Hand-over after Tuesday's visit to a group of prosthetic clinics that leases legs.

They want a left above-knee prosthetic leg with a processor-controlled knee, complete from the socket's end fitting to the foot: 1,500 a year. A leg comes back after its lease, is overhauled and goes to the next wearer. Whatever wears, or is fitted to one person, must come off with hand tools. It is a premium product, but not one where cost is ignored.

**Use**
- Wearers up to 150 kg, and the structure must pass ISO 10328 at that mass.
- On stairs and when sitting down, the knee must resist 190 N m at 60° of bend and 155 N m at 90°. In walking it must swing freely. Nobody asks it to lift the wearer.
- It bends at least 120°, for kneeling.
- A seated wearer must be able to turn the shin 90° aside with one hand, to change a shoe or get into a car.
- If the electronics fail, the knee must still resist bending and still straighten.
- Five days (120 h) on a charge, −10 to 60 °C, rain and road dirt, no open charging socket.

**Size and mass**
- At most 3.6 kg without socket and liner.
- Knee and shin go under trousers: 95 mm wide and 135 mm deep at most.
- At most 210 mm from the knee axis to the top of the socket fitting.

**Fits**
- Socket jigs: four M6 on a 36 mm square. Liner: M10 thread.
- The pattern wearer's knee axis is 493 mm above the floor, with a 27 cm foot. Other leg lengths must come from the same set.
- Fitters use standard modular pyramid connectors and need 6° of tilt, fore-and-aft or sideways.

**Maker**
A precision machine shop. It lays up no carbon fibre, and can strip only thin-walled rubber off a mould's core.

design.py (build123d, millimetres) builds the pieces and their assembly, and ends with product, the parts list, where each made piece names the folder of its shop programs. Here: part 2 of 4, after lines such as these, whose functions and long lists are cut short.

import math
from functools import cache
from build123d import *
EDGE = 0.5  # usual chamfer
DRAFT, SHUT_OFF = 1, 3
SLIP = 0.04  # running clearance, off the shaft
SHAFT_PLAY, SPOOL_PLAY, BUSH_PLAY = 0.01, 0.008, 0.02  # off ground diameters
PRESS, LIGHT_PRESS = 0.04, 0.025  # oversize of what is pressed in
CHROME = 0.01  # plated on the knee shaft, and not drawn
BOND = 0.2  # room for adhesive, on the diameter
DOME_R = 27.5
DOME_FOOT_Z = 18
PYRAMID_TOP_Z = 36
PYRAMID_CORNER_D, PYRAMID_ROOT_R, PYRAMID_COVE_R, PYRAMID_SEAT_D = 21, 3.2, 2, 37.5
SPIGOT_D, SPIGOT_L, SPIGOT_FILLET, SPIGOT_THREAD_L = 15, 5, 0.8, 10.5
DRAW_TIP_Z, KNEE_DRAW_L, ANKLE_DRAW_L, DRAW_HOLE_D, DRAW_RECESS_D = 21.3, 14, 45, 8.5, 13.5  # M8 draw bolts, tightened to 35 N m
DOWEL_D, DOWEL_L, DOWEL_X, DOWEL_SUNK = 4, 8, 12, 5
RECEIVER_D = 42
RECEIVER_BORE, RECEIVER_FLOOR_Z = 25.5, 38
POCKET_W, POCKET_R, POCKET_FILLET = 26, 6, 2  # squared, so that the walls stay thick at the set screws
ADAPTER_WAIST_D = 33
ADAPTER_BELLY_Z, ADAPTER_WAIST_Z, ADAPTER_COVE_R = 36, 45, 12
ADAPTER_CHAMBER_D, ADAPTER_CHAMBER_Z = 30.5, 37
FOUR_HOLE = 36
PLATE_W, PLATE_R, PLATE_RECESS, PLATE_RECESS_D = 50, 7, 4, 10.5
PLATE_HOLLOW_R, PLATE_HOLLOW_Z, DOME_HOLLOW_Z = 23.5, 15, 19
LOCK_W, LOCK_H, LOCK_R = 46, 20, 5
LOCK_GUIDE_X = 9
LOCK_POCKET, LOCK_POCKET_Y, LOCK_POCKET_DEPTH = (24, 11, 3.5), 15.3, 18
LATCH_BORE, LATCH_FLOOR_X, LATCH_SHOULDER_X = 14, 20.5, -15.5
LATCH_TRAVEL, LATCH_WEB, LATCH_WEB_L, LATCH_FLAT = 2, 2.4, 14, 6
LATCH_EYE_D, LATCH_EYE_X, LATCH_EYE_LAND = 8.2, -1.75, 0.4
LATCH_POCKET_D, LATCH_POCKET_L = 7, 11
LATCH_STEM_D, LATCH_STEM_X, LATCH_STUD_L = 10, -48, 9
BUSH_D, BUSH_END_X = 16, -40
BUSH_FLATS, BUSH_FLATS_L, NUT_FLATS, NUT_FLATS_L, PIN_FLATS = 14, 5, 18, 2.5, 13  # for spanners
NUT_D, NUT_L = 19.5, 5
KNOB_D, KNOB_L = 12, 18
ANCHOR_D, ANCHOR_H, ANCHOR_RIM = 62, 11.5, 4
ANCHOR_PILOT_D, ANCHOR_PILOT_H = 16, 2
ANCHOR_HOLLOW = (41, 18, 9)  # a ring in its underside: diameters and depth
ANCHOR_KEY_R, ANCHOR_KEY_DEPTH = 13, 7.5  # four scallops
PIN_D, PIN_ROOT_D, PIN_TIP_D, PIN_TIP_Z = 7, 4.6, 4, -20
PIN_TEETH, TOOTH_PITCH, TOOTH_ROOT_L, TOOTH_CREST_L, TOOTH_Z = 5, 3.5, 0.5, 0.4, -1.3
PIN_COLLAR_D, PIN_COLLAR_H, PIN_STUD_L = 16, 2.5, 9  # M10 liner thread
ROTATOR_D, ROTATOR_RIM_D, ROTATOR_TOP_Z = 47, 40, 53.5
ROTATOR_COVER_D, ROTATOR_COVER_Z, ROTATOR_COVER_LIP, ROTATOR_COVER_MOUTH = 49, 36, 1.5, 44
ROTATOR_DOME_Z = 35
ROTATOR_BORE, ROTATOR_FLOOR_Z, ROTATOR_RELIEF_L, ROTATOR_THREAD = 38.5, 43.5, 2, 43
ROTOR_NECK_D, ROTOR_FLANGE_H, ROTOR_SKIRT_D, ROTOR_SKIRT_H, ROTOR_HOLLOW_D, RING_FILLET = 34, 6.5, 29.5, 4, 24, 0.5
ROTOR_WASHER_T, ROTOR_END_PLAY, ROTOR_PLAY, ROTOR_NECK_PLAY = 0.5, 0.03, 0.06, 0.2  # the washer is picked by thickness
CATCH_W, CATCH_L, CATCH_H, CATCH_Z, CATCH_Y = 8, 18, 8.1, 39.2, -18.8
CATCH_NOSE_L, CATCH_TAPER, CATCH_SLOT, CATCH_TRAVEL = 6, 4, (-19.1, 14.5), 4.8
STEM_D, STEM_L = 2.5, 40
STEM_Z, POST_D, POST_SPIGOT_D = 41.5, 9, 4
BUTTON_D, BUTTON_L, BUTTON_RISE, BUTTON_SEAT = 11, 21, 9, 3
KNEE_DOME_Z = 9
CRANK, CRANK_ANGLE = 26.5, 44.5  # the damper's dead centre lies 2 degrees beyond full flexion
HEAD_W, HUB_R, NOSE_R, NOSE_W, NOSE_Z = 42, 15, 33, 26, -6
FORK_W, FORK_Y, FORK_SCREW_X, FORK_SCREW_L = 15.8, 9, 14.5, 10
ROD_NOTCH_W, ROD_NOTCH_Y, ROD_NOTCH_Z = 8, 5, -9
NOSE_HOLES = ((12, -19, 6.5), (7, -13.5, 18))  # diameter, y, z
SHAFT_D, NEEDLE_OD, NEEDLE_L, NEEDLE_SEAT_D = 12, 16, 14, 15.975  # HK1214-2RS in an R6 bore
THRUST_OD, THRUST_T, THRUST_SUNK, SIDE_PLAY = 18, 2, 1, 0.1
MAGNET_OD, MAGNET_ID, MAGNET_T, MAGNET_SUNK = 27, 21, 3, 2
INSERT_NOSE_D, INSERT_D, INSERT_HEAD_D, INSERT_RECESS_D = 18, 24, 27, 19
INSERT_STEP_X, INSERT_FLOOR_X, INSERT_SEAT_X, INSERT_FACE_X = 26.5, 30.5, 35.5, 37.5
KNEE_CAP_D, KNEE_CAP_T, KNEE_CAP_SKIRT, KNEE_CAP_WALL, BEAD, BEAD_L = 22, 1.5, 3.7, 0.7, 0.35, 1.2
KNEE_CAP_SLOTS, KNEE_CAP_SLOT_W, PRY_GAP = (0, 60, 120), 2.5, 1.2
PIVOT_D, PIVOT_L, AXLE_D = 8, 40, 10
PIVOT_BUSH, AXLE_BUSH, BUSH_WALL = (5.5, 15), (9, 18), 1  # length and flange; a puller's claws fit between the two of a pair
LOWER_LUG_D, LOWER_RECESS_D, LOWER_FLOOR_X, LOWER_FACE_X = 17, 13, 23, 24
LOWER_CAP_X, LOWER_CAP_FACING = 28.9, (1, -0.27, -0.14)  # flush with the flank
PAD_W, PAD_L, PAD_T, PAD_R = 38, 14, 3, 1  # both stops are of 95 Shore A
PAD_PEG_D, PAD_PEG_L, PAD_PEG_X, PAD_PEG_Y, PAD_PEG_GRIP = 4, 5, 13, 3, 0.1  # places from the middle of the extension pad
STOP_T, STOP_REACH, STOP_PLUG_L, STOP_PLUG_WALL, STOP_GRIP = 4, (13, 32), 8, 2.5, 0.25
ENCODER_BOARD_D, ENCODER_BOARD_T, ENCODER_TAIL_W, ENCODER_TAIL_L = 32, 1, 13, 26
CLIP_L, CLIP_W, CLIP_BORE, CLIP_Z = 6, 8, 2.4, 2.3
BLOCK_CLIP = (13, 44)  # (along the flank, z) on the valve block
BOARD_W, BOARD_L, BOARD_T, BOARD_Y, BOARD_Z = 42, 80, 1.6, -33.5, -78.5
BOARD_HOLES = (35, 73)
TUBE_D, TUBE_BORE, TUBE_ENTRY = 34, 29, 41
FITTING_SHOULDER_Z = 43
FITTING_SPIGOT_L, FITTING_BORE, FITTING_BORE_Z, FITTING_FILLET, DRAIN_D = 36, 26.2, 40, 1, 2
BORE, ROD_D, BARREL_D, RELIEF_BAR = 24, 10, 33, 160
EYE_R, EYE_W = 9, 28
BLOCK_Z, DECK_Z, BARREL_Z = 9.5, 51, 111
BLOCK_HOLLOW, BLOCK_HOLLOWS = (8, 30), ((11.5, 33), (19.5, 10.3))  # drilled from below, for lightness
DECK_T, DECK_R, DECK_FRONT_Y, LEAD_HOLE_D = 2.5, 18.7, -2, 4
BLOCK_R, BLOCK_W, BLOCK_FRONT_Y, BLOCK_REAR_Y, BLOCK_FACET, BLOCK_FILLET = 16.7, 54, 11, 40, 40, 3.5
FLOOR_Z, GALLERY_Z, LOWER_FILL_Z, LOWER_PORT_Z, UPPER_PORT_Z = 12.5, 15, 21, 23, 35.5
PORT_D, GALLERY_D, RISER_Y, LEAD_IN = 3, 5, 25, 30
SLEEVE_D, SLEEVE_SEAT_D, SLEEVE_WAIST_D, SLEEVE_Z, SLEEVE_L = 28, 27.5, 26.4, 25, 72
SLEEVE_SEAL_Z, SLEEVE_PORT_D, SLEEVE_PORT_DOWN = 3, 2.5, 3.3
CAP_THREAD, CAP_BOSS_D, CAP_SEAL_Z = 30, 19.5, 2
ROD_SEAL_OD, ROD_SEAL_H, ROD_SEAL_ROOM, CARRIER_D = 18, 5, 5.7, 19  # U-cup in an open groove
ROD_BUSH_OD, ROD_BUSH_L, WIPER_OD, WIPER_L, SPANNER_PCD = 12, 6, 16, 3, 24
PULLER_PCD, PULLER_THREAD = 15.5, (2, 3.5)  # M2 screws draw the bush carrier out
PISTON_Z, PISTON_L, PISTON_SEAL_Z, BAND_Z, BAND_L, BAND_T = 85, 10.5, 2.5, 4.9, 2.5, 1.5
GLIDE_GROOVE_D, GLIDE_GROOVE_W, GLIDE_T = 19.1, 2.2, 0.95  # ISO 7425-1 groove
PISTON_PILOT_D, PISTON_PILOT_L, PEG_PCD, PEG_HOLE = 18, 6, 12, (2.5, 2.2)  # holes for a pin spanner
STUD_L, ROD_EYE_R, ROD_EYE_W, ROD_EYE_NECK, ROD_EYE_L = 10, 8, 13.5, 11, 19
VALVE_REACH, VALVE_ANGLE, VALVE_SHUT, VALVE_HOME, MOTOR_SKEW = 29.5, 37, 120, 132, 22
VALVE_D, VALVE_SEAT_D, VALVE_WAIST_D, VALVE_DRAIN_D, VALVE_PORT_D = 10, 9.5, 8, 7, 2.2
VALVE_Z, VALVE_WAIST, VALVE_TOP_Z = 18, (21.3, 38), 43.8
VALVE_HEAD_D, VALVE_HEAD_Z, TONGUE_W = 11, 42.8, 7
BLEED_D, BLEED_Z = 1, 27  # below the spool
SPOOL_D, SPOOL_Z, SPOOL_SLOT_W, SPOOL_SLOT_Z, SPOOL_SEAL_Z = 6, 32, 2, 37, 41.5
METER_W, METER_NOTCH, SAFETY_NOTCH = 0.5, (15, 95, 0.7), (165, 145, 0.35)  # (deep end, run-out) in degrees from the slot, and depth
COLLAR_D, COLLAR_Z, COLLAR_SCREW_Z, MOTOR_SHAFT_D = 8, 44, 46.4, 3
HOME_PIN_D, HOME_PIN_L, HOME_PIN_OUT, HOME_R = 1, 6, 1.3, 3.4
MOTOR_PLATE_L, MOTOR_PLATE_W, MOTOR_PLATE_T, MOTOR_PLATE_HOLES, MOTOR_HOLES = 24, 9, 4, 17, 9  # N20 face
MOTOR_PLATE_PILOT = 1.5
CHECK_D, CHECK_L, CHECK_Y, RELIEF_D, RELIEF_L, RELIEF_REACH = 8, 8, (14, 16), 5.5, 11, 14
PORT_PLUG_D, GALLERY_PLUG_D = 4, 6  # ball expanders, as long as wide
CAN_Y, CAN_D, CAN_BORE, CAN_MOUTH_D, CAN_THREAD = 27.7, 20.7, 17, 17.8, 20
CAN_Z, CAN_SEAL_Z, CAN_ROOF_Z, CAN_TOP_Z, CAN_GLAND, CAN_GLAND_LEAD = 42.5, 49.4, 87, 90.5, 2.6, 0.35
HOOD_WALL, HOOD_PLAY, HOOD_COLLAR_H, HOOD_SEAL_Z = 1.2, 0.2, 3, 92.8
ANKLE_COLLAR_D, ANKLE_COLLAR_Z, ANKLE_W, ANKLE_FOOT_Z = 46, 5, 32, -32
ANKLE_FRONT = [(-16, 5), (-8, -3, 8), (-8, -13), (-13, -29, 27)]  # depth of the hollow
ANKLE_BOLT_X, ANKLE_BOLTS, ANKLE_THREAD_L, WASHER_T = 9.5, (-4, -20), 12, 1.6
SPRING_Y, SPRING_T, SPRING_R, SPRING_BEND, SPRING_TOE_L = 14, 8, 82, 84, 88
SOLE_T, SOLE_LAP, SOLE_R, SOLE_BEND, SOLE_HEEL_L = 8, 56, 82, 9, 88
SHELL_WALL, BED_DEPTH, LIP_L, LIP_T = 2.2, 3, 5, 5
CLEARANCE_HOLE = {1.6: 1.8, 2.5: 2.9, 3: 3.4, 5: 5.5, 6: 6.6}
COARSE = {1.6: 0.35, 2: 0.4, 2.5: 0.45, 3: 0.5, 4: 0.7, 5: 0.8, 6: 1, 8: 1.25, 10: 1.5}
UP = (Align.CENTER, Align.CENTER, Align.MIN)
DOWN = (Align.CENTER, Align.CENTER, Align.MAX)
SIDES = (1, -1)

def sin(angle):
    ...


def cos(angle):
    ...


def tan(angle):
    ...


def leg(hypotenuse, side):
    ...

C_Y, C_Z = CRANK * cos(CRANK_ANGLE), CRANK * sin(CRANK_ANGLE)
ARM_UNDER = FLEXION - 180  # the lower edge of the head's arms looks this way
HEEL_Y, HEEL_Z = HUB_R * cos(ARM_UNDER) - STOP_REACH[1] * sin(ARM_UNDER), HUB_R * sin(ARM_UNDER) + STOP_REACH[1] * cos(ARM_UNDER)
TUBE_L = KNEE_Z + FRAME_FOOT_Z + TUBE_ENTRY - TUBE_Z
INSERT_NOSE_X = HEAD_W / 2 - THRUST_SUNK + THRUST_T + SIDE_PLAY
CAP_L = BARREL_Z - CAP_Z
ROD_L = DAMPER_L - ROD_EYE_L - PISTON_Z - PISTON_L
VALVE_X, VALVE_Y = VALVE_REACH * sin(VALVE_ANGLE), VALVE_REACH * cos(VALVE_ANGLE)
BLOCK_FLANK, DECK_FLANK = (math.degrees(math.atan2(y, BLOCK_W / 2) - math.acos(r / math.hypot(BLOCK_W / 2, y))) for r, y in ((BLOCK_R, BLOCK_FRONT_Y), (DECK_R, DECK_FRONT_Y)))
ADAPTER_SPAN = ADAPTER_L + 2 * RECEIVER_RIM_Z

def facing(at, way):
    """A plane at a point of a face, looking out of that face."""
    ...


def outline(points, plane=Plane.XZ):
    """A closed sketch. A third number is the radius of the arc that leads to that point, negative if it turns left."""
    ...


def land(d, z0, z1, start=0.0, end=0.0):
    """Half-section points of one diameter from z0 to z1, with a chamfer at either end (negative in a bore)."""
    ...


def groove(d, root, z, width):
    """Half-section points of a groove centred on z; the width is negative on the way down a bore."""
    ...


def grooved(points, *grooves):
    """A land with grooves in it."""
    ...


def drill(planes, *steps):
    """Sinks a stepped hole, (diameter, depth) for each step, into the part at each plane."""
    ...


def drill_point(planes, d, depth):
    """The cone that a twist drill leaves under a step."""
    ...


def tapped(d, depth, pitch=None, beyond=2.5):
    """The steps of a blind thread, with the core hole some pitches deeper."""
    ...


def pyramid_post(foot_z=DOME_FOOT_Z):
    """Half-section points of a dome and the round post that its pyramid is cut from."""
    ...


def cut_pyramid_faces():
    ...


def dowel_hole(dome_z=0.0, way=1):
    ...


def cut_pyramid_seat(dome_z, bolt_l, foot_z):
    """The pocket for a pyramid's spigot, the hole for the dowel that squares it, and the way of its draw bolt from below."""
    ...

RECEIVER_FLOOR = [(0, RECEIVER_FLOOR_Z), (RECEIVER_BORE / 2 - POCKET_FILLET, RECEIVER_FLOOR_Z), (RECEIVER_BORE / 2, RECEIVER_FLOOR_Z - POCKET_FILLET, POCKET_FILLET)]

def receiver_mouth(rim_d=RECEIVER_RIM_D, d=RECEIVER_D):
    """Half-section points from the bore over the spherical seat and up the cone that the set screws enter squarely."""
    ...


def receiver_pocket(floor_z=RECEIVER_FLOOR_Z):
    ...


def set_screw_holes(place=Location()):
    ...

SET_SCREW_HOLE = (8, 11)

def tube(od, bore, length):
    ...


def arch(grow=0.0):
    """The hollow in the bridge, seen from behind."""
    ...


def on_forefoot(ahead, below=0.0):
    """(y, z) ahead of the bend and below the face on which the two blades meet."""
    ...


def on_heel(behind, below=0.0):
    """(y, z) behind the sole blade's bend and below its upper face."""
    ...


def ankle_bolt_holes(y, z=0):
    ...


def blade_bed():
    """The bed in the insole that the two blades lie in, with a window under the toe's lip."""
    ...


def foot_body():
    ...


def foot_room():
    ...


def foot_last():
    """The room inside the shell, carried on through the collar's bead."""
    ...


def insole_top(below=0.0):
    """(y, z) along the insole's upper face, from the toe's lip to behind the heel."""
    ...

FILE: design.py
@cache
def make_insole():
    """The thick sole of the shell, with a pocket for each end of the blades."""
    toe_lip, beyond = SPRING_TOE_L - LIP_L, 30
    with BuildPart() as insole:
        add(foot_room())
        side = [on_forefoot(toe_lip + beyond, -beyond), on_forefoot(toe_lip, -beyond), *insole_top(), on_heel(SOLE_HEEL_L + beyond, beyond), on_forefoot(toe_lip + beyond, beyond)]
        extrude(outline(side, Plane.YZ), 2 * beyond, both=True, mode=Mode.INTERSECT)
        add(blade_bed(), mode=Mode.SUBTRACT)
    return insole.part


@cache
def make_foot_shell():
    with BuildPart() as shell:
        add(foot_body())
        add(foot_last(), mode=Mode.SUBTRACT)
    return shell.part


def ankle_side():
    return outline([*ANKLE_FRONT, (ANKLE_FRONT[-1][0], ANKLE_FOOT_Z), (SPRING_Y, ANKLE_FOOT_Z), (SPRING_Y, ANKLE_COLLAR_Z)], Plane.YZ)


def make_ankle_body():
    with BuildPart() as body:
        revolve(outline([(0, ANKLE_COLLAR_Z), *land(ANKLE_COLLAR_D, ANKLE_COLLAR_Z, DOME_FOOT_Z, 0, 1), (0, DOME_FOOT_Z)]), Axis.Z)
        extrude(ankle_side(), ANKLE_W / 2, both=True)
        cut_pyramid_seat(0, ANKLE_DRAW_L, ANKLE_FOOT_Z)
        drill(ankle_bolt_holes(SPRING_Y), *tapped(6, ANKLE_THREAD_L, beyond=1.6))
    return body.part


# ---------------------------------------------------------------- Pin lock and adapters


def four_holes(z, way=1):
    return [facing((u * FOUR_HOLE / 2, v * FOUR_HOLE / 2, z), (0, 0, way)) for u in SIDES for v in SIDES]


ANCHOR_KEY_X = ANCHOR_D / 2 - ANCHOR_KEY_DEPTH + ANCHOR_KEY_R


def socket_anchor_blank():
    r, rim = ANCHOR_D / 2, ANCHOR_H + ANCHOR_RIM
    with BuildPart() as anchor:
        revolve(outline([*land(ANCHOR_PILOT_D - 0.15, -ANCHOR_PILOT_H + 0.3, 0, EDGE), *grooved(land(ANCHOR_D, 0, rim, 1, EDGE), groove(ANCHOR_D, ANCHOR_D - 2.4, ANCHOR_H / 2, 4)),
                         (r - 1.5, rim), (r - 2, ANCHOR_H), *land(PIN_D + 0.2, ANCHOR_H, -ANCHOR_PILOT_H + 0.3, -2)]), Axis.Z)
    return anchor.part


def make_socket_anchor():
    """The socket is laminated over it, tied into its groove, and keyed against turning by its scallops."""
    with BuildPart() as anchor:
        add(socket_anchor_blank())
        add(tube(*ANCHOR_HOLLOW), mode=Mode.SUBTRACT)
        with PolarLocations(ANCHOR_KEY_X, 4):
            Cylinder(ANCHOR_KEY_R, ANCHOR_HOLLOW[-1], align=UP, mode=Mode.SUBTRACT)
        drill(four_holes(ANCHOR_H), (6, ANCHOR_H))
    return anchor.part


def cut_flats(across, z0, z1):
    """Two spanner flats on a turned piece."""
    with Locations(*[(0, side * across, (z0 + z1) / 2) for side in SIDES]):
        Box(2 * across, across, z1 - z0, mode=Mode.SUBTRACT)


PIN_SEAT_Z = LOCK_H / 2 + ANCHOR_H


def pin_teeth():
    """Half-section points of each gap between the ratchet's teeth, from the tip upward."""
    faces = [TOOTH_Z - k * TOOTH_PITCH for k in range(PIN_TEETH)][::-1]
    return [[(PIN_D / 2, z), *land(PIN_ROOT_D, z, z + TOOTH_ROOT_L), (PIN_D / 2, z + TOOTH_PITCH - TOOTH_CREST_L)] for z in faces]


def liner_pin_blank():
    stud = PIN_SEAT_Z + PIN_COLLAR_H
    with BuildPart() as pin:
        shank = [(PIN_TIP_D / 2, PIN_TIP_Z), (PIN_D / 2, pin_teeth()[0][0][1] - TOOTH_CREST_L), *(point for gap in pin_teeth() for point in gap), (PIN_D / 2, PIN_SEAT_Z)]
        revolve(outline([(0, PIN_TIP_Z), *shank, *land(PIN_COLLAR_D, PIN_SEAT_Z, stud), *land(8, stud, stud + 2.5), *land(10, stud + 2.5, stud + PIN_STUD_L, 0, 1), (0, stud + PIN_STUD_L)]), Axis.Z)
    return pin.part


def make_liner_pin():
    """The first tooth catches 14 mm short of home, and the wearer's weight draws the others in."""
    with BuildPart() as pin:
        add(liner_pin_blank())
        cut_flats(PIN_FLATS, PIN_SEAT_Z, PIN_SEAT_Z + PIN_COLLAR_H)
    return pin.part


LATCH_MOUTH = facing((-LOCK_W / 2, 0, 0), (-1, 0, 0))
GUIDE_HOLES = [facing((side * LOCK_GUIDE_X, -LOCK_W / 2, 0), (0, -1, 0)) for side in SIDES]
BUSH_THREAD_L = LATCH_SHOULDER_X + LOCK_W / 2 + 0.5


def make_lock_housing():
    with BuildPart() as housing:
        with BuildSketch():
            RectangleRounded(LOCK_W, LOCK_W, LOCK_R)
        extrude(amount=LOCK_H / 2, both=True)
        drill(four_holes(LOCK_H / 2), (CLEARANCE_HOLE[6], LOCK_H))
        drill([Plane.XY.offset(LOCK_H / 2)], (ANCHOR_PILOT_D, ANCHOR_PILOT_H), (PIN_D + 0.2, LOCK_H))
        drill([LATCH_MOUTH], *tapped(BUSH_D, BUSH_THREAD_L, 1, 2), (LATCH_BORE, LATCH_FLOOR_X + LOCK_W / 2))
        drill(GUIDE_HOLES, (8, LOCK_W / 2 - 4))
        with BuildSketch(Plane.XY.offset(LOCK_H / 2)), Locations((0, LOCK_POCKET_Y)):
            RectangleRounded(*LOCK_POCKET)
        extrude(amount=-LOCK_POCKET_DEPTH, mode=Mode.SUBTRACT)
    return housing.part


def latch_blank():
    end, stud = LATCH_FLOOR_X - LATCH_TRAVEL, LATCH_STEM_X - LATCH_STUD_L
    with BuildPart() as latch:
        revolve(outline([(0, stud), *land(6, stud, LATCH_STEM_X - 2, 0.7), *land(4.6, LATCH_STEM_X - 2, LATCH_STEM_X), *land(LATCH_STEM_D - 0.1, LATCH_STEM_X, LATCH_SHOULDER_X, EDGE),
                         *land(LATCH_BORE - 0.1, LATCH_SHOULDER_X, end, 0, EDGE), *land(LATCH_POCKET_D, end, end - LATCH_POCKET_L), (0, end - LATCH_POCKET_L)]), Axis.Z)
    return latch.part


LATCH_EYE = facing((-LATCH_WEB / 2, 0, LATCH_EYE_X), (-1, 0, 0))
LATCH_FUNNEL_D = LATCH_EYE_D + 2 * (LATCH_WEB - LATCH_EYE_LAND) * tan(LEAD_IN)


def make_latch():
    """Along z, which lies across the lock; its x points down."""
    with BuildPart() as latch:
        add(latch_blank())
        with Locations(*[(side * (LATCH_WEB + LATCH_BORE) / 2, 0, LATCH_EYE_X) for side in SIDES]):
            Box(LATCH_BORE, LATCH_BORE, LATCH_WEB_L, mode=Mode.SUBTRACT)
        with Locations((0, -LATCH_FLAT - 1, LATCH_SHOULDER_X)):  # the guide screws keep this flat to the front
            Box(LATCH_BORE, 2, LOCK_W, align=UP, mode=Mode.SUBTRACT)
        with Locations(LATCH_EYE):
            CounterSinkHole(LATCH_EYE_D / 2, LATCH_FUNNEL_D / 2, LATCH_WEB, 2 * LEAD_IN)
    return latch.part


BUSH_L = LATCH_SHOULDER_X - BUSH_END_X
BUSH_THREADED = LATCH_SHOULDER_X + LOCK_W / 2 + NUT_L


def make_release_bush():
    with BuildPart() as bush:
        revolve(outline([*grooved(land(BUSH_D, 0, BUSH_L, 0.7, 1), groove(BUSH_D, BUSH_D - 1.4, BUSH_THREADED + 1, 2)), *land(LATCH_STEM_D, BUSH_L, 0, -0.3, -0.3)]), Axis.Z)
        cut_flats(BUSH_FLATS, BUSH_L - BUSH_FLATS_L, BUSH_L)
    return bush.part


def make_release_nut():
    with BuildPart() as nut:
        revolve(outline([*land(NUT_D, 0, NUT_L, EDGE, EDGE), *land(BUSH_D, NUT_L, 0)]), Axis.Z)
        cut_flats(NUT_FLATS, NUT_L - NUT_FLATS_L, NUT_L)
    return nut.part


def make_release_knob():
    with BuildPart() as knob:
        revolve(outline([(0, 0), *land(KNOB_D, 0, KNOB_L - 2, EDGE), (KNOB_D / 2 - 2, KNOB_L, -2), (0, KNOB_L)]), Axis.Z)
        drill([facing((0, 0, 0), (0, 0, -1))], *tapped(6, LATCH_STUD_L + 1.5))
    return knob.part


PLATE_T, PLATE_BLANK_D = DOME_FOOT_Z - LOCK_H / 2, math.ceil((PLATE_W - 2 * PLATE_R) * math.sqrt(2)) + 2 * PLATE_R
PIN_POCKET = (PIN_D + 1, 0.5 - PIN_TIP_Z - LOCK_H / 2)


def socket_plate_blank():
    with BuildPart() as blank:
        hollow = [(0, PLATE_HOLLOW_Z), (leg(PLATE_HOLLOW_R, PLATE_HOLLOW_Z), PLATE_HOLLOW_Z), (leg(PLATE_HOLLOW_R, LOCK_H / 2), LOCK_H / 2, PLATE_HOLLOW_R)]
        revolve(outline([*hollow, *land(PLATE_BLANK_D, LOCK_H / 2, DOME_FOOT_Z), *pyramid_post()]), Axis.Z)
        drill([facing((0, 0, LOCK_H / 2), (0, 0, -1))], PIN_POCKET)
    return blank.part


def make_socket_plate():
    """Drawn with its dome up."""
    with BuildPart() as plate:
        add(socket_plate_blank())
        with BuildSketch():
            RectangleRounded(PLATE_W, PLATE_W, PLATE_R)
        extrude(amount=PYRAMID_TOP_Z, mode=Mode.INTERSECT)
        cut_pyramid_faces()
        drill(four_holes(DOME_FOOT_Z + 2), (PLATE_RECESS_D, PLATE_RECESS + 2), (CLEARANCE_HOLE[6], PLATE_T + 2))
    return plate.part


SPIGOT_Z, SPIGOT_THREAD, DOWEL_SOCKET = DOME_FOOT_Z - SPIGOT_L, tapped(8, SPIGOT_THREAD_L, beyond=1.6), (DOWEL_D + 0.1, DOWEL_L - DOWEL_SUNK + 0.5)


def pyramid_blank():
    r = (SPIGOT_D - SLIP) / 2
    with BuildPart() as blank:
        revolve(outline([(0, SPIGOT_Z), *land(2 * r, SPIGOT_Z, DOME_FOOT_Z - SPIGOT_FILLET, EDGE), (r + SPIGOT_FILLET, DOME_FOOT_Z, SPIGOT_FILLET),
                         (PYRAMID_SEAT_D / 2, DOME_FOOT_Z), *pyramid_post(DOME_FOOT_Z + 1)]), Axis.Z)
        drill([facing((0, 0, SPIGOT_Z), (0, 0, -1))], *SPIGOT_THREAD)
    return blank.part


def make_pyramid():
    """Solid and in one piece with its dome. The spigot centres it, the dowel squares it, and the bolt draws it down on its seat with 26 kN."""
    with BuildPart() as pyramid:
        add(pyramid_blank())
        cut_pyramid_faces()
        drill([dowel_hole(way=-1)], DOWEL_SOCKET)
    return pyramid.part


ADAPTER_TOP = Pos(0, 0, ADAPTER_SPAN) * Rot(180, 0, 0)
ADAPTER_POCKET_Z = ADAPTER_CHAMBER_Z + POCKET_FILLET


def double_adapter_blank():
    with BuildPart() as blank:
        revolve(outline([*receiver_mouth(), (RECEIVER_D / 2, ADAPTER_BELLY_Z), (ADAPTER_WAIST_D / 2, ADAPTER_WAIST_Z, ADAPTER_COVE_R), (ADAPTER_WAIST_D / 2, ADAPTER_SPAN / 2),
                         *land(ADAPTER_CHAMBER_D, ADAPTER_SPAN / 2, ADAPTER_CHAMBER_Z), (RECEIVER_BORE / 2, ADAPTER_CHAMBER_Z)]), Axis.Z)
        mirror(about=Plane.XY.offset(ADAPTER_SPAN / 2))
    return blank.part


def make_double_adapter():
    with BuildPart() as adapter:
        add(double_adapter_blank())
        add([end * receiver_pocket(ADAPTER_POCKET_Z) for end in (Location(), ADAPTER_TOP)], mode=Mode.SUBTRACT)
        drill(set_screw_holes() + set_screw_holes(ADAPTER_TOP), SET_SCREW_HOLE)
    return adapter.part


ROTATOR_RELIEF_Z = ROTATOR_FLOOR_Z + ROTATOR_RELIEF_L
STEM_HOLE = facing((0, -ROTATOR_D / 2, STEM_Z), (0, -1, 0))


def rotator_housing_blank():
    with BuildPart() as housing:
        revolve(outline([*RECEIVER_FLOOR, *receiver_mouth(ROTATOR_RIM_D, ROTATOR_D), (ROTATOR_D / 2, ROTATOR_TOP_Z - EDGE), (ROTATOR_D / 2 - EDGE, ROTATOR_TOP_Z),
                         *land(ROTATOR_THREAD, ROTATOR_TOP_Z, ROTATOR_RELIEF_Z), *land(ROTATOR_THREAD + 0.2, ROTATOR_RELIEF_Z, ROTATOR_FLOOR_Z), (0, ROTATOR_FLOOR_Z)]), Axis.Z)
    return housing.part


def make_rotator_housing():
    with BuildPart() as housing:
        add(rotator_housing_blank())
        add(receiver_pocket(), mode=Mode.SUBTRACT)
        with BuildSketch(Plane.XY.offset(CATCH_Z)), Locations((0, sum(CATCH_SLOT) / 2)):
            RectangleRounded(CATCH_W, CATCH_SLOT[1] - CATCH_SLOT[0], 1.6)
        extrude(amount=ROTATOR_FLOOR_Z - CATCH_Z, mode=Mode.SUBTRACT)
        drill([STEM_HOLE], (STEM_D + 0.1, 6))
        drill(set_screw_holes(), SET_SCREW_HOLE)
    return housing.part


def rotator_top_blank():
    floor, neck_top = ROTATOR_FLOOR_Z - ROTATOR_DOME_Z, leg(DOME_R, (ROTOR_NECK_D - ROTOR_NECK_PLAY) / 2)
    with BuildPart() as top:
        revolve(outline([(0, DOME_HOLLOW_Z), (ROTOR_HOLLOW_D / 2, DOME_HOLLOW_Z), *land(ROTOR_SKIRT_D, floor + ROTOR_SKIRT_H, floor), *land(ROTATOR_BORE - ROTOR_PLAY, floor, floor + ROTOR_FLANGE_H, EDGE),
                         ((ROTOR_NECK_D - ROTOR_NECK_PLAY) / 2, floor + ROTOR_FLANGE_H), *pyramid_post(neck_top)]), Axis.Z)
    return top.part


def catch_flank(y):
    """Half the width of the catch's tapered nose, so far behind its tip."""
    return (CATCH_W - SLIP) / 2 - (CATCH_NOSE_L - y) * tan(CATCH_TAPER)


def make_rotator_top():
    """From the centre of its own dome. The spring wedges the catch into the notch of its skirt."""
    with BuildPart() as top:
        add(rotator_top_blank())
        cut_pyramid_faces()
        flank = [(catch_flank(y), CATCH_Y + y) for y in (-2, CATCH_NOSE_L)]
        extrude(outline([*flank, *[(-x, y) for x, y in flank[::-1]]], Plane.XY.offset(ROTATOR_FLOOR_Z - ROTATOR_DOME_Z)), ROTOR_SKIRT_H, dir=(0, 0, 1), mode=Mode.SUBTRACT)
    return top.part


RING_H, RING_LIP_Z, RING_HOLE = ROTATOR_TOP_Z - ROTATOR_FLOOR_Z, ROTOR_FLANGE_H + ROTOR_WASHER_T + ROTOR_END_PLAY, (1.6, 1.8)
RING_HOLES = [facing(((ROTOR_NECK_D + 3) / 2 * cos(turn), (ROTOR_NECK_D + 3) / 2 * sin(turn), RING_H), (0, 0, 1)) for turn in range(0, 360, 60)]


def make_rotator_ring():
    """It is tightened on the housing's floor, so that its own depth sets the end play of the top."""
    with BuildPart() as ring:
        revolve(outline([*land(ROTATOR_THREAD, 0, RING_H, 0.6), *land(ROTOR_NECK_D, RING_H, RING_LIP_Z), (ROTATOR_BORE / 2 - RING_FILLET, RING_LIP_Z),
                         (ROTATOR_BORE / 2, RING_LIP_Z - RING_FILLET, RING_FILLET), (ROTATOR_BORE / 2, 0)]), Axis.Z)
        drill(RING_HOLES, RING_HOLE)  # for a pin spanner
    return ring.part


CATCH_HOLE = facing((0, 0, STEM_Z - CATCH_Z), (0, -1, 0))


def rotator_catch(width):
    flank = [(catch_flank(0), 0), (width / 2, (width / 2 - catch_flank(0)) / tan(CATCH_TAPER)), (width / 2, CATCH_L)]
    with BuildPart() as catch:
        with BuildSketch() as plan:
            Polygon(*flank, *[(-x, y) for x, y in flank[::-1]], align=None)
            ends = plan.vertices().group_by(Axis.Y)
            fillet(ends[0] + ends[-1], 0.8)
        extrude(amount=CATCH_H)
        drill([CATCH_HOLE], (STEM_D + BOND / 2, CATCH_L))
    return catch.part


def make_rotator_catch():
    return rotator_catch(CATCH_W - SLIP)


BUTTON_HOLE = facing((BUTTON_D / 2, 0, 0), (1, 0, 0))
BUTTON_STEPS = (POST_D, BUTTON_D / 2 - BUTTON_SEAT), (POST_SPIGOT_D, BUTTON_D / 2 + 2), (POST_SPIGOT_D - 0.2, BUTTON_D / 2 + 3)


def make_rotator_button():
    r, end = BUTTON_D / 2, BUTTON_L / 2
    with BuildPart() as button:
        revolve(outline([(0, -end), (r - 2, -end), (r, 2 - end, -2), (r, end - 2), (r - 2, end, -2), (0, end)]), Axis.Z)
        drill([BUTTON_HOLE], *BUTTON_STEPS)
    return button.part


POST_HOLE = facing((0, POST_D / 2, 0), (0, 1, 0))


def make_button_post():
    seat = BUTTON_RISE - BUTTON_SEAT
    with BuildPart() as post:
        revolve(outline([(0, -4), *land(POST_D - 0.1, -4, seat, 1), *land(POST_SPIGOT_D - SLIP, seat, seat + 4.5, 0, 0.3), (0, seat + 4.5)]), Axis.Z)
        drill([POST_HOLE], (STEM_D + BOND / 2, POST_D))
    return post.part


def make_rotator_cover():
    top, bore = ROTATOR_TOP_Z + ROTATOR_COVER_LIP, ROTATOR_D - 2 * PRESS
    with BuildPart() as cover:
        revolve(outline([*land(ROTATOR_COVER_D, ROTATOR_COVER_Z, top - 2, 0.3), (ROTATOR_COVER_D / 2 - 2, top, -2), *land(ROTATOR_COVER_MOUTH, top, ROTATOR_TOP_Z), *land(bore, ROTATOR_TOP_Z, ROTATOR_COVER_Z, 0, -0.3)]), Axis.Z)
        drill([STEM_HOLE.offset(2)], (STEM_D + 1, 4))
    return cover.part


# ---------------------------------------------------------------- Knee

FORK_SCREWS = [facing((side * FORK_SCREW_X, HEEL_Y, C_Z), (0, 1, 0)) for side in SIDES]


def make_knee_head():
    top, nose_y = KNEE_DOME_Z + DOME_FOOT_Z, -leg(NOSE_R, NOSE_Z)
    with BuildPart() as head:
        with BuildSketch(Plane.YZ) as side:
            add(outline([(HEEL_Y, top), (-leg(NOSE_R, top), top), (nose_y, 0), (nose_y, NOSE_Z), (-leg(HUB_R, NOSE_Z), NOSE_Z),
                         (HUB_R * cos(ARM_UNDER), HUB_R * sin(ARM_UNDER), -HUB_R), (HEEL_Y, HEEL_Z)], Plane.XY))
            for corner, radius in (((-leg(HUB_R, NOSE_Z), NOSE_Z), 5.5), ((HEEL_Y, top), 6)):
                fillet(side.vertices().sort_by_distance((*corner, 0))[0], radius)
            for d, *centre in NOSE_HOLES:
                with Locations(tuple(centre)):
                    Circle(d / 2, mode=Mode.SUBTRACT)
        extrude(amount=HEAD_W / 2, both=True)
        for way in SIDES:  # the nose narrows to pass the frame's notch
            extrude(outline([(way * NOSE_W / 2, -NOSE_R), (way * HEAD_W / 2, -NOSE_R), (way * HEAD_W / 2, -HUB_R)], Plane.XY), NOSE_R, both=True, mode=Mode.SUBTRACT)
        seat_x = HEAD_W / 2 - THRUST_SUNK
        bore = [*land(THRUST_OD + 0.1, -HEAD_W / 2, -seat_x), *land(NEEDLE_SEAT_D, -seat_x, seat_x, -0.3, -0.3), *land(THRUST_OD + 0.1, seat_x, HEAD_W / 2)]
        revolve(outline([(0, -HEAD_W / 2), *bore, (0, HEAD_W / 2)], Plane.ZX), Axis.X, mode=Mode.SUBTRACT)
        with Locations(*[facing((way * HEAD_W / 2, C_Y, C_Z), (way, 0, 0)) for way in SIDES]):
            CounterSinkHole(PIVOT_D / 2, PIVOT_D / 2 + 0.3, HEAD_W / 2, 90)
        with Locations((0, FORK_Y + CRANK / 2, 0)):
            Box(FORK_W, CRANK, 2 * DOME_R, mode=Mode.SUBTRACT)
        with BuildSketch(Plane.XZ.offset(-FORK_Y)):  # the rod swings into this notch when the extension pad gives
            SlotCenterPoint((0, -HUB_R), (0, ROD_NOTCH_Z), ROD_NOTCH_W)
        extrude(amount=FORK_Y - ROD_NOTCH_Y, mode=Mode.SUBTRACT)
        with BuildSketch(Plane.YZ.offset(-HEAD_W / 2)):  # seat of the ring magnet
            Circle((MAGNET_OD + BOND) / 2)
            Circle((MAGNET_ID - BOND) / 2, mode=Mode.SUBTRACT)
        extrude(amount=MAGNET_SUNK, mode=Mode.SUBTRACT)
        drill(FORK_SCREWS, (4, HEEL_Y - C_Y))
        cut_pyramid_seat(KNEE_DOME_Z, KNEE_DRAW_L, -HUB_R)
    return head.part


def axle_bore(half, screw, depth):
    return (screw, depth), (screw - COARSE[screw], half + 1)


def axle(d, half, screw, depth, edge=EDGE):
    """A hollow ground axle with a thread in each end."""
    with BuildPart() as part:
        revolve(outline([(0, -half), *land(d, -half, half, edge, edge), (0, half)]), Axis.Z)
        drill([facing((0, 0, side * half), (0, 0, side)) for side in SIDES], *axle_bore(half, screw, depth))
    return part.part


SHAFT_THREAD, PIVOT_THREAD = (6, 10), (4, 8.5)


def make_knee_shaft():
    return axle(SHAFT_D - SHAFT_PLAY - 2 * CHROME, INSERT_FLOOR_X, *SHAFT_THREAD)


def make_damper_axle():
    return axle(AXLE_D - BUSH_PLAY, LOWER_FLOOR_X, *PIVOT_THREAD)


def rod_pin(d, edge=EDGE):
    with BuildPart() as pin:
        revolve(outline([(0, -PIVOT_L / 2), *land(d, -PIVOT_L / 2, PIVOT_L / 2, edge, edge), (0, PIVOT_L / 2)]), Axis.Z)
    return pin.part


def make_rod_pin():
    return rod_pin(PIVOT_D - BUSH_PLAY)


def make_knee_insert():
    cap_x = INSERT_FACE_X - KNEE_CAP_T
    recess = grooved(land(INSERT_RECESS_D, cap_x, INSERT_FLOOR_X, -EDGE), groove(INSERT_RECESS_D, INSERT_RECESS_D + 1, cap_x - KNEE_CAP_SKIRT + BEAD_L / 2, -BEAD_L - 0.3))
    with BuildPart() as insert:
        revolve(outline([*land(INSERT_NOSE_D, INSERT_NOSE_X, INSERT_STEP_X, EDGE), *land(INSERT_D + PRESS, INSERT_STEP_X, INSERT_SEAT_X, EDGE), *land(INSERT_HEAD_D, INSERT_SEAT_X, INSERT_FACE_X),
                         *land(KNEE_CAP_D + 0.2, INSERT_FACE_X, cap_x), *recess, *land(SHAFT_D, INSERT_FLOOR_X, INSERT_NOSE_X, -0.3)]), Axis.Z)
    return insert.part

def cap_bead():
    """Half-section points from the tip of the knee cap's skirt over its bead, which slopes both ways."""
    skirt, bead_z = INSERT_RECESS_D - 0.1, BEAD_L - KNEE_CAP_SKIRT
    return [*land(skirt + 2 * BEAD, -KNEE_CAP_SKIRT, bead_z, 0.4, BEAD), (skirt / 2, 0)]


def knee_cap_blank():
    with BuildPart() as cap:
        revolve(outline([(0, 0), *land(INSERT_RECESS_D - 0.1 - 2 * KNEE_CAP_WALL, 0, -KNEE_CAP_SKIRT), *cap_bead(), *land(KNEE_CAP_D, 0, KNEE_CAP_T, 0, 0.3), (0, KNEE_CAP_T)]), Axis.Z)
    return cap.part


def make_knee_cap():
    """Six fingers snap into the insert's groove. A blade goes in at the flat on its rim, over the insert's chamfer, and lifts it out."""
    with BuildPart() as cap:
        add(knee_cap_blank())
        for turn in KNEE_CAP_SLOTS:
            Box(KNEE_CAP_D, KNEE_CAP_SLOT_W, KNEE_CAP_SKIRT, rotation=(0, 0, turn), align=DOWN, mode=Mode.SUBTRACT)
        split(bisect_by=Plane.YZ.offset(KNEE_CAP_D / 2 - PRY_GAP), keep=Keep.BOTTOM)
    return cap.part


LOWER_CAP_SLANT = Vector(LOWER_CAP_FACING).get_angle(Vector(1, 0, 0))


def make_damper_cap():
    """A soft bung with a gripping bead. Its top slants down toward +x, to lie flush with the frame's flank."""
    top = Plane.XY.rotated((0, LOWER_CAP_SLANT, 0))
    r, high = LOWER_RECESS_D / 2, LOWER_CAP_X - LOWER_FACE_X
    with BuildPart() as cap:
        revolve(outline([(0, 0), (r, 0), (r + BEAD, BEAD_L / 2), (r, BEAD_L), (r - 2 * high * tan(0.6 * DRAFT), 2 * high), (0, 2 * high)]), Axis.Z)
        split(bisect_by=facing((0, 0, high), top.z_dir), keep=Keep.BOTTOM)
        with BuildPart(mode=Mode.SUBTRACT):
            Cone(r - 1.4, r - 1.4 - 2 * high * tan(DRAFT), 2 * high, align=UP)
            split(bisect_by=facing((0, 0, high - 1.4), top.z_dir), keep=Keep.BOTTOM)
    return cap.part


def make_extension_pad():
    """It alone stops the straight knee: 5 MPa in ordinary stance and 16 under the rated load, which squeezes it by a tenth."""
    with BuildPart() as pad:
        with BuildSketch():
            RectangleRounded(PAD_W, PAD_L, PAD_R)
        extrude(amount=PAD_T, taper=DRAFT)
        r = PAD_PEG_D / 2 + PAD_PEG_GRIP
        with Locations(*[(side * PAD_PEG_X, PAD_PEG_Y) for side in SIDES]):  # pegs that are pushed into the frame
            Cone(r - PAD_PEG_L * tan(DRAFT), r, PAD_PEG_L, align=DOWN)
    return pad.part


def make_flexion_stop():
    """A buffer whose hollow plug is pressed into the arch of the frame's bridge; thicker ones shorten the range. Kneeling with 100 N m puts 9 MPa on it."""
    with BuildPart() as stop:
        with BuildSketch(Plane.XY.offset(STOP_T)), Locations((0, -sum(STOP_REACH) / 2)):
            RectangleRounded(HEAD_W, STOP_REACH[1] - STOP_REACH[0], PAD_R)
        extrude(amount=-STOP_T, taper=DRAFT)
        root, tip, slope = Plane.XY.offset(STOP_T), Plane.XY.offset(STOP_T + STOP_PLUG_L), STOP_PLUG_L * tan(DRAFT)
        loft([root * arch(STOP_GRIP), tip * arch(STOP_GRIP - slope)])
        chamfer(stop.edges().group_by(Axis.Z)[-1], EDGE)
        loft([root * arch(-STOP_PLUG_WALL), tip * arch(slope - STOP_PLUG_WALL)], mode=Mode.SUBTRACT)
    return stop.part


def make_shin_tube():
    with BuildPart() as shin_tube:
        revolve(outline([*land(TUBE_D, 0, TUBE_L, 0, EDGE), *land(TUBE_BORE, TUBE_L, 0, 0, -FITTING_FILLET)]), Axis.Z)
    return shin_tube.part


DRAIN_HOLE, DRAIN_L = facing((RECEIVER_D / 2, 0, FITTING_BORE_Z + DRAIN_D / 2 + 0.1), (1, 0, 0)), (RECEIVER_D - FITTING_BORE) / 2 + DRAIN_D


def tube_fitting_blank():
    end, spigot, root = FITTING_SHOULDER_Z + FITTING_SPIGOT_L, (TUBE_BORE - BOND / 2) / 2, FITTING_FILLET
    with BuildPart() as fitting:
        revolve(outline([*RECEIVER_FLOOR, *receiver_mouth(d=RECEIVER_D - 1),
                         (TUBE_D / 2 + 1.5, FITTING_SHOULDER_Z, -45), (spigot + root, FITTING_SHOULDER_Z), (spigot, FITTING_SHOULDER_Z + root, root), (spigot, end - EDGE), (spigot - EDGE, end),
                         *land(FITTING_BORE, end, FITTING_BORE_Z + root, -0.3), (FITTING_BORE / 2 - root, FITTING_BORE_Z, root), (0, FITTING_BORE_Z)]), Axis.Z)
    return fitting.part


def make_tube_fitting():
    """What condenses in the tube drains out at the side."""
    with BuildPart() as fitting:
        add(tube_fitting_blank())
        add(receiver_pocket(), mode=Mode.SUBTRACT)
        drill(set_screw_holes(), SET_SCREW_HOLE)
        drill([DRAIN_HOLE], (DRAIN_D, DRAIN_L))
    return fitting.part


def make_main_board():
    with BuildPart() as board:
        with BuildSketch():
            RectangleRounded(BOARD_W, BOARD_L, 3)
            with GridLocations(*BOARD_HOLES, 2, 2):
                Circle(1.35, mode=Mode.SUBTRACT)
        extrude(amount=BOARD_T)
    return board.part


def make_encoder_board():
    with BuildPart() as board:
        with BuildSketch() as plan:
            Circle(ENCODER_BOARD_D / 2)
            with Locations((0, -ENCODER_TAIL_L / 2)):
                Rectangle(ENCODER_TAIL_W, ENCODER_TAIL_L)
            fillet(plan.vertices().filter_by_position(Axis.Y, -ENCODER_TAIL_L, -1), 1)
            Circle((INSERT_NOSE_D + 2 * BOND) / 2, mode=Mode.SUBTRACT)
        extrude(amount=ENCODER_BOARD_T)
    return board.part


# ---------------------------------------------------------------- Damper
# Each chamber empties through its own valve into the gallery, and fills from the gallery's riser through a check valve.
# The upper chamber's oil passes the sleeve's ports and the gap round the sleeve. The riser ends in the accumulator.
# A relief valve opens from the lower chamber into the gallery when the bent knee is overloaded.


def block_corners(wall=0.0):
    """The valve block's two corners on the +x side, at either end of the facet."""
    x, y, facet = BLOCK_W / 2 - wall, BLOCK_REAR_Y - wall, BLOCK_FACET - wall
    return [(x, (facet - x * sin(VALVE_ANGLE)) / cos(VALVE_ANGLE)), ((facet - y * cos(VALVE_ANGLE)) / sin(VALVE_ANGLE), y)]


def block_plan(r=BLOCK_R, flank=BLOCK_FLANK, wall=0.0):
    """The outline of the valve block or of its deck, moved in by wall."""
    r, x = r - wall, BLOCK_W / 2 - wall
    with BuildSketch() as plan:
        half = [(r * cos(flank), r * sin(flank)), (x, (r - x * cos(flank)) / sin(flank)), *block_corners(wall)]
        add(outline([(*half[0], -r), *half[1:], *[(-x, y) for x, y in half[::-1]]], Plane.XY))
        fillet(plan.vertices().sort_by(Axis.Y)[2:], BLOCK_FILLET - wall)
    return plan.sketch


def deck_plan(wall=0.0):
    return block_plan(DECK_R, DECK_FLANK, wall)


def clip_place(side):
    """On a flank of the valve block, with x along the damper."""
    out, along = Vector(side * cos(BLOCK_FLANK), sin(BLOCK_FLANK)), Vector(-side * sin(BLOCK_FLANK), cos(BLOCK_FLANK))
    return Plane(out * BLOCK_R + along * BLOCK_CLIP[0] + (0, 0, BLOCK_CLIP[1]), x_dir=(0, 0, 1), z_dir=out).location


def valve_place(side, z=0.0):
    """On a valve's axis, with x along its motor plate toward the calf. The flexion valve is on the outer side."""
    return Pos(side * VALVE_X, VALVE_Y, z) * Rot(0, 0, 90 + side * MOTOR_SKEW)


def on_facet(side, z):
    return facing((side * BLOCK_FACET * sin(VALVE_ANGLE), BLOCK_FACET * cos(VALVE_ANGLE), z), (side * sin(VALVE_ANGLE), cos(VALVE_ANGLE), 0))


def led_in(wide, d, z0, z1):
    """Half-section points down a bore that an O-ring enters from a wider one."""
    return [(wide / 2, z0), *land(d, z0 - (wide - d) / 2 / tan(LEAD_IN), z1)]


VALVE_PORTS, RELIEF_PORT = [on_facet(1, LOWER_PORT_Z), on_facet(-1, UPPER_PORT_Z)], on_facet(-1, GALLERY_Z)
VALVE_BORES = [Plane(valve_place(side, DECK_Z)) for side in SIDES]
GALLERY_PORT = facing((BLOCK_W / 2, VALVE_Y, GALLERY_Z), (1, 0, 0))
FILL_PORTS = [facing((0, BLOCK_REAR_Y, z), (0, 1, 0)) for z in (LOWER_FILL_Z, UPPER_PORT_Z)]
DECK_SCREWS = [Plane(valve_place(side, DECK_Z) * Pos(end * MOTOR_PLATE_HOLES / 2, 0, 0)) for side in SIDES for end in SIDES]
RISER = facing((0, RISER_Y, CAN_Z), (0, 0, 1))
CAN_SEAT = facing((0, CAN_Y, DECK_Z), (0, 0, 1))
LEAD_HOLES = [facing((clip_place(side) * Pos(DECK_Z - BLOCK_CLIP[1], 0, CLIP_Z)).position, (0, 0, 1)) for side in SIDES]
HOLLOW_MOUTHS = [facing((side * x, y, BLOCK_Z), (0, 0, -1)) for side in SIDES for x, y in BLOCK_HOLLOWS]
HOOD_GROOVE = (BARREL_D + HOOD_PLAY - 1.6, HOOD_SEAL_Z, 1.4)
GALLERY_L, SLEEVE_SEAT_Z = BLOCK_W / 2 + VALVE_X - 1, SLEEVE_Z + 2 * SLEEVE_SEAL_Z
VALVE_STEPS = (VALVE_HEAD_D, DECK_Z - VALVE_HEAD_Z + 0.3), (VALVE_D, DECK_Z - VALVE_WAIST[0]), (VALVE_SEAT_D, DECK_Z - VALVE_Z), (VALVE_DRAIN_D, DECK_Z - GALLERY_Z + 1)
PRESS_SEATS = [(VALVE_PORTS, PORT_PLUG_D, PORT_PLUG_D), ([RELIEF_PORT], RELIEF_D, BLOCK_FACET - RELIEF_REACH), ([GALLERY_PORT, RELIEF_PORT], GALLERY_PLUG_D, GALLERY_PLUG_D)]
CAP_TAP, CAN_TAP, FILL_TAP, DECK_TAP = 8, DECK_Z - CAN_Z - 1.7, 9, 5  # depths of thread


def make_cylinder_body():
    core_d, core_z = CAP_THREAD - 1, BARREL_Z - CAP_TAP - 1.7
    with BuildPart() as body:
        extrude(Plane.XY.offset(BLOCK_Z) * block_plan(), DECK_Z - DECK_T - BLOCK_Z)
        extrude(Plane.XY.offset(DECK_Z) * deck_plan(), -DECK_T)
        revolve(outline([(0, DECK_Z), *grooved(land(BARREL_D, DECK_Z, BARREL_Z, 0, EDGE), groove(BARREL_D, *HOOD_GROOVE)), (0, BARREL_Z)]), Axis.Z)
        extrude(outline([(EYE_R, BLOCK_Z), (-EYE_R, BLOCK_Z), (-EYE_R, 0), (0, -EYE_R, -EYE_R), (EYE_R, 0, -EYE_R)], Plane.YZ), EYE_W / 2, both=True)
        drill([facing((EYE_W / 2, 0, 0), (1, 0, 0))], (AXLE_D + 2 * BUSH_WALL, EYE_W))
        revolve(outline([(0, BARREL_Z), *land(CAP_THREAD, BARREL_Z, BARREL_Z - CAP_TAP), (core_d / 2, BARREL_Z - CAP_TAP), *led_in(core_d, SLEEVE_D, core_z, SLEEVE_SEAT_Z)[:-1],
                         *led_in(SLEEVE_D, SLEEVE_SEAT_D, SLEEVE_SEAT_Z, SLEEVE_Z), *land(BORE, SLEEVE_Z, FLOOR_Z), (0, FLOOR_Z)]), Axis.Z, mode=Mode.SUBTRACT)
        drill(VALVE_BORES, *VALVE_STEPS)
        drill([CAN_SEAT], *tapped(CAN_THREAD, CAN_TAP, 1, 1.7), (CAN_D - 0.1, CAN_GLAND + 0.5))
        revolve(outline([(0, DECK_Z), *land(CAN_D, DECK_Z, DECK_Z - CAN_GLAND, -CAN_GLAND_LEAD), (0, DECK_Z - CAN_GLAND)], Plane.XZ.offset(-CAN_Y)), Axis(CAN_SEAT.location), mode=Mode.SUBTRACT)
        drill(LEAD_HOLES, (LEAD_HOLE_D, DECK_T))
        drill(HOLLOW_MOUTHS, BLOCK_HOLLOW)
        drill([RISER], (GALLERY_D, CAN_Z - GALLERY_Z))
        drill([GALLERY_PORT], (GALLERY_D, GALLERY_L))
        drill([*VALVE_PORTS, RELIEF_PORT], (PORT_D, BLOCK_FACET - BORE / 2 + 1))
        for ports, *seat in PRESS_SEATS:
            drill(ports, seat)
        drill(FILL_PORTS, *tapped(10, FILL_TAP, 1, 2), (GALLERY_D, BLOCK_REAR_Y - BORE / 2 + 1))
        for port, seat_y in zip(FILL_PORTS, CHECK_Y):  # each check valve stands on a shoulder 2 mm thick
            drill([port], (CHECK_D, BLOCK_REAR_Y - seat_y))
        drill(DECK_SCREWS, *tapped(2.5, DECK_TAP))
        for step in (*PRESS_SEATS, (VALVE_BORES, *VALVE_STEPS[-1]), ([RISER], GALLERY_D, CAN_Z - GALLERY_Z)):
            drill_point(*step)
    return body.part


SLEEVE_PORTS = [facing((SLEEVE_D / 2 * cos(a), SLEEVE_D / 2 * sin(a), SLEEVE_L - SLEEVE_PORT_DOWN), (cos(a), sin(a), 0)) for a in range(0, 360, 90)]


def make_cylinder_sleeve():
    seat, (low, high) = SLEEVE_SEAT_D - SLIP, (2 * SLEEVE_SEAL_Z, SLEEVE_L - 2)
    with BuildPart() as sleeve:
        revolve(outline([*grooved(land(seat, 0, low, EDGE), groove(seat, SLEEVE_SEAT_D - 1.6, SLEEVE_SEAL_Z, 1.4)), *land(SLEEVE_WAIST_D, low, high), *land(SLEEVE_D - SLIP, high, SLEEVE_L),
                         *led_in(BORE + 1.4, BORE, SLEEVE_L, 0)]), Axis.Z)
        drill(SLEEVE_PORTS, (SLEEVE_PORT_D, 4))
    return sleeve.part


CAP_THREAD_Z, ROD_SEAL_Z = (CAP_L - CAP_TAP + 0.5, CAP_L), ROD_BUSH_L + ROD_SEAL_ROOM
SPANNER_HOLES = [facing((side * SPANNER_PCD / 2, 0, CAP_L), (0, 0, 1)) for side in SIDES]


def make_guide_cap():
    """It seats on the sleeve, flush with the barrel. The oil presses the rod's seal against its solid roof."""
    d, top = SLEEVE_D - SLIP, CAP_L + WIPER_L
    with BuildPart() as cap:
        revolve(outline([*grooved(land(d, 0, CAP_THREAD_Z[0], 0.3), groove(d, SLEEVE_D - 2.4, CAP_SEAL_Z, 2)), *land(CAP_THREAD, *CAP_THREAD_Z, 0.7), *land(CAP_BOSS_D, CAP_L, top, 0, EDGE),
                         *land(WIPER_OD, top, CAP_L, -0.3), *land(ROD_D + 0.2, CAP_L, ROD_SEAL_Z), *land(ROD_SEAL_OD, ROD_SEAL_Z, ROD_BUSH_L, 0, -0.2),
                         *land(CARRIER_D, ROD_BUSH_L, 0, 0, -EDGE)]), Axis.Z)
        drill(SPANNER_HOLES, PEG_HOLE)
    return cap.part


def make_bush_carrier():
    """Shuts the groove of the rod's seal from below; the oil stands on both its sides."""
    with BuildPart() as carrier:
        revolve(outline([*land(CARRIER_D + PRESS, 0, ROD_BUSH_L, 0, 0.2), *land(ROD_BUSH_OD, ROD_BUSH_L, 0, -0.3)]), Axis.Z)
        drill([facing((PULLER_PCD / 2 * cos(a), PULLER_PCD / 2 * sin(a), 0), (0, 0, -1)) for a in range(0, 360, 90)], *tapped(*PULLER_THREAD))
    return carrier.part


PISTON_THREAD, ROD_EYE_THREAD = tapped(8, STUD_L + 1.5, 1, 1.7), tapped(8, STUD_L + 1, 1, 1.7)


def peg_holes(z, way):
    return [facing((side * PEG_PCD / 2, 0, z), (0, 0, way)) for side in SIDES]


def make_piston():
    """Its stepped crown leaves the sleeve's ports open to the end of extension, so that the valve alone brakes it. The knee's stop keeps it off the guide cap."""
    d, crown_z = BORE - 0.1, BAND_Z + BAND_L + 1
    with BuildPart() as piston:
        revolve(outline([(0, -PISTON_PILOT_L), *land(PISTON_PILOT_D, -PISTON_PILOT_L, 0, 1),
                         *grooved(land(d, 0, crown_z, 0.3), groove(d, GLIDE_GROOVE_D, PISTON_SEAL_Z, GLIDE_GROOVE_W), groove(d, BORE - 2 * BAND_T, BAND_Z + BAND_L / 2, BAND_L + 0.1)),
                         *land(BORE - 1.2, crown_z, PISTON_L, 0, 1), (0, PISTON_L)]), Axis.Z)
        drill([Plane.XY.offset(PISTON_L)], *PISTON_THREAD)
        drill(peg_holes(-PISTON_PILOT_L, -1), PEG_HOLE)
    return piston.part


def piston_rod(d):
    edge = 0.3 + (d - ROD_D) / 2
    with BuildPart() as rod:
        revolve(outline([(0, -STUD_L), *land(8, -STUD_L, -1.6, 0.7), *land(6.7, -1.6, 0), *land(d, 0, ROD_L, edge, edge),
                         *land(6.7, ROD_L, ROD_L + 1.6), *land(8, ROD_L + 1.6, ROD_L + STUD_L, 0, 0.7), (0, ROD_L + STUD_L)]), Axis.Z)
    return rod.part


def make_piston_rod():
    return piston_rod(ROD_D - BUSH_PLAY)


ROD_EYE_MOUTH = facing((0, 0, -ROD_EYE_L), (0, 0, -1))


def make_rod_eye():
    """Its neck passes under the pyramid and the rotator when the wearer kneels on the flexion stop."""
    with BuildPart() as eye:
        with BuildSketch(Plane.YZ) as side:
            Circle(ROD_EYE_R)
            with Locations((0, -ROD_EYE_L / 2)):
                Rectangle(ROD_EYE_NECK, ROD_EYE_L)
            fillet(side.vertices().filter_by_position(Axis.Y, -ROD_EYE_R, -1), 6)
        extrude(amount=ROD_EYE_W / 2, both=True)
        drill([facing((ROD_EYE_W / 2, 0, 0), (1, 0, 0))], (PIVOT_D + 2 * BUSH_WALL, ROD_EYE_W))
        drill([ROD_EYE_MOUTH], *ROD_EYE_THREAD)
    return eye.part


VALVE_WINDOW = facing((0, VALVE_D / 2, UPPER_PORT_Z), (0, 1, 0))
SPOOL_TOP_Z, VALVE_SLOT_Z = (DECK_Z - MOTOR_PLATE_PILOT - gap for gap in (0.1, 0.3))


def valve_sleeve_blank():
    (low, high), top = VALVE_WAIST, DECK_Z - 0.2
    with BuildPart() as sleeve:
        revolve(outline([*land(VALVE_SEAT_D + LIGHT_PRESS, VALVE_Z, low, 0.3), *land(VALVE_WAIST_D, low, high), *land(VALVE_D + LIGHT_PRESS, high, VALVE_HEAD_Z, 0.3),
                         *land(VALVE_HEAD_D - 0.2, VALVE_HEAD_Z, top), *land(COLLAR_D + 0.5, top, VALVE_TOP_Z), *led_in(SPOOL_D + 1, SPOOL_D, VALVE_TOP_Z, VALVE_Z)]), Axis.Z)
    return sleeve.part


def make_valve_sleeve():
    """Its waist leads the oil to two opposed ports, whose pressures on the spool cancel. The oil leaves down its bore.
    The slot in its head clocks the ports: first on the press's ram, which the deck's screw holes guide, and then on the tongue of the motor plate.
    Pressing closes its bore, which is therefore sized last, in the body; the spool is lapped to suit it."""
    with BuildPart() as sleeve:
        add(valve_sleeve_blank())
        with Locations((0, 0, VALVE_SLOT_Z)):
            Box(2 * VALVE_HEAD_D, TONGUE_W, TONGUE_W, align=UP, mode=Mode.SUBTRACT)
        drill([VALVE_WINDOW], (VALVE_PORT_D, VALVE_D))
    return sleeve.part


BLEED_HOLE = facing((VALVE_D / 2, 0, BLEED_Z), (1, 0, 0))


def make_extension_sleeve():
    """A valve sleeve with a bleed from its waist to its bore, below the spool. It never shuts, so the knee still straightens when the spool sticks."""
    with BuildPart() as sleeve:
        add(make_valve_sleeve())
        drill([BLEED_HOLE], (BLEED_D, VALVE_D / 2))
    return sleeve.part


HOME_PIN_SPAN = 2 * math.degrees(math.asin(HOME_PIN_D / 2 / HOME_R))
SPOOL_STEP = [(COLLAR_D * cos(180 + VALVE_HOME + HOME_PIN_SPAN), COLLAR_D * sin(180 + VALVE_HOME + HOME_PIN_SPAN)), (0, 0), (-COLLAR_D, 0)]
SPOOL_STEP_Z, SPOOL_SOCKET_L = SPOOL_TOP_Z - HOME_PIN_OUT - 0.2, SPOOL_TOP_Z - COLLAR_Z
COLLAR_SCREW = facing((0, COLLAR_D / 2, COLLAR_SCREW_Z), (0, 1, 0))


def spool_blank():
    d = SPOOL_D - SPOOL_PLAY
    with BuildPart() as spool:
        revolve(outline([(0, SPOOL_Z), *grooved(land(d, SPOOL_Z, COLLAR_Z, 0.3), groove(d, SPOOL_D - 1.7, SPOOL_SEAL_Z, 1.4)), *land(COLLAR_D, COLLAR_Z, SPOOL_TOP_Z, 0, 0.3), (0, SPOOL_TOP_Z)]), Axis.Z)
        drill([Plane.XY.offset(SPOOL_TOP_Z)], (MOTOR_SHAFT_D, SPOOL_SOCKET_L))
    return spool.part


def notch_floors():
    """Three points on the floor of each notch, from its deep end in the slot to beyond its run-out."""
    floors = []
    for turn in (90, 270):
        for start, end, depth in (METER_NOTCH, SAFETY_NOTCH):
            places = [((SPOOL_D - SPOOL_PLAY) / 2 - depth * (1 - share), turn - start - (end - start) * share) for share in (0, 1, 1 + 0.15 / depth)]
            floors.append([(r * cos(angle), r * sin(angle)) for r, angle in places])
    return floors


def make_valve_spool():
    """Its slot looks at both ports when the valve is open, and throttles the swing. Past 41 degrees the tapering notches meter the stance, and at 120 it is shut.
    The home pin stops it at both ends. At the far one, which zeroes the encoder, two shallow notches open again, and a bending knee yields slowly."""
    with BuildPart() as spool:
        add(spool_blank())
        with Locations((0, 0, SPOOL_SLOT_Z)):
            Box(SPOOL_SLOT_W, SPOOL_D, SPOOL_D, align=DOWN, mode=Mode.SUBTRACT)
        for floor in notch_floors():
            with BuildSketch(Plane.XY.offset(UPPER_PORT_Z)):
                with BuildLine():
                    ThreePointArc(*floor)
                    Polyline(floor[-1], 3 * Vector(floor[-1]), 3 * Vector(floor[0]), floor[0])
                make_face()
            extrude(amount=METER_W / 2, both=True, mode=Mode.SUBTRACT)
        extrude(outline([*SPOOL_STEP, (0, -COLLAR_D)], Plane.XY.offset(SPOOL_STEP_Z)), COLLAR_D, dir=(0, 0, 1), mode=Mode.SUBTRACT)
        drill([COLLAR_SCREW], (2, COLLAR_D / 2))
    return spool.part
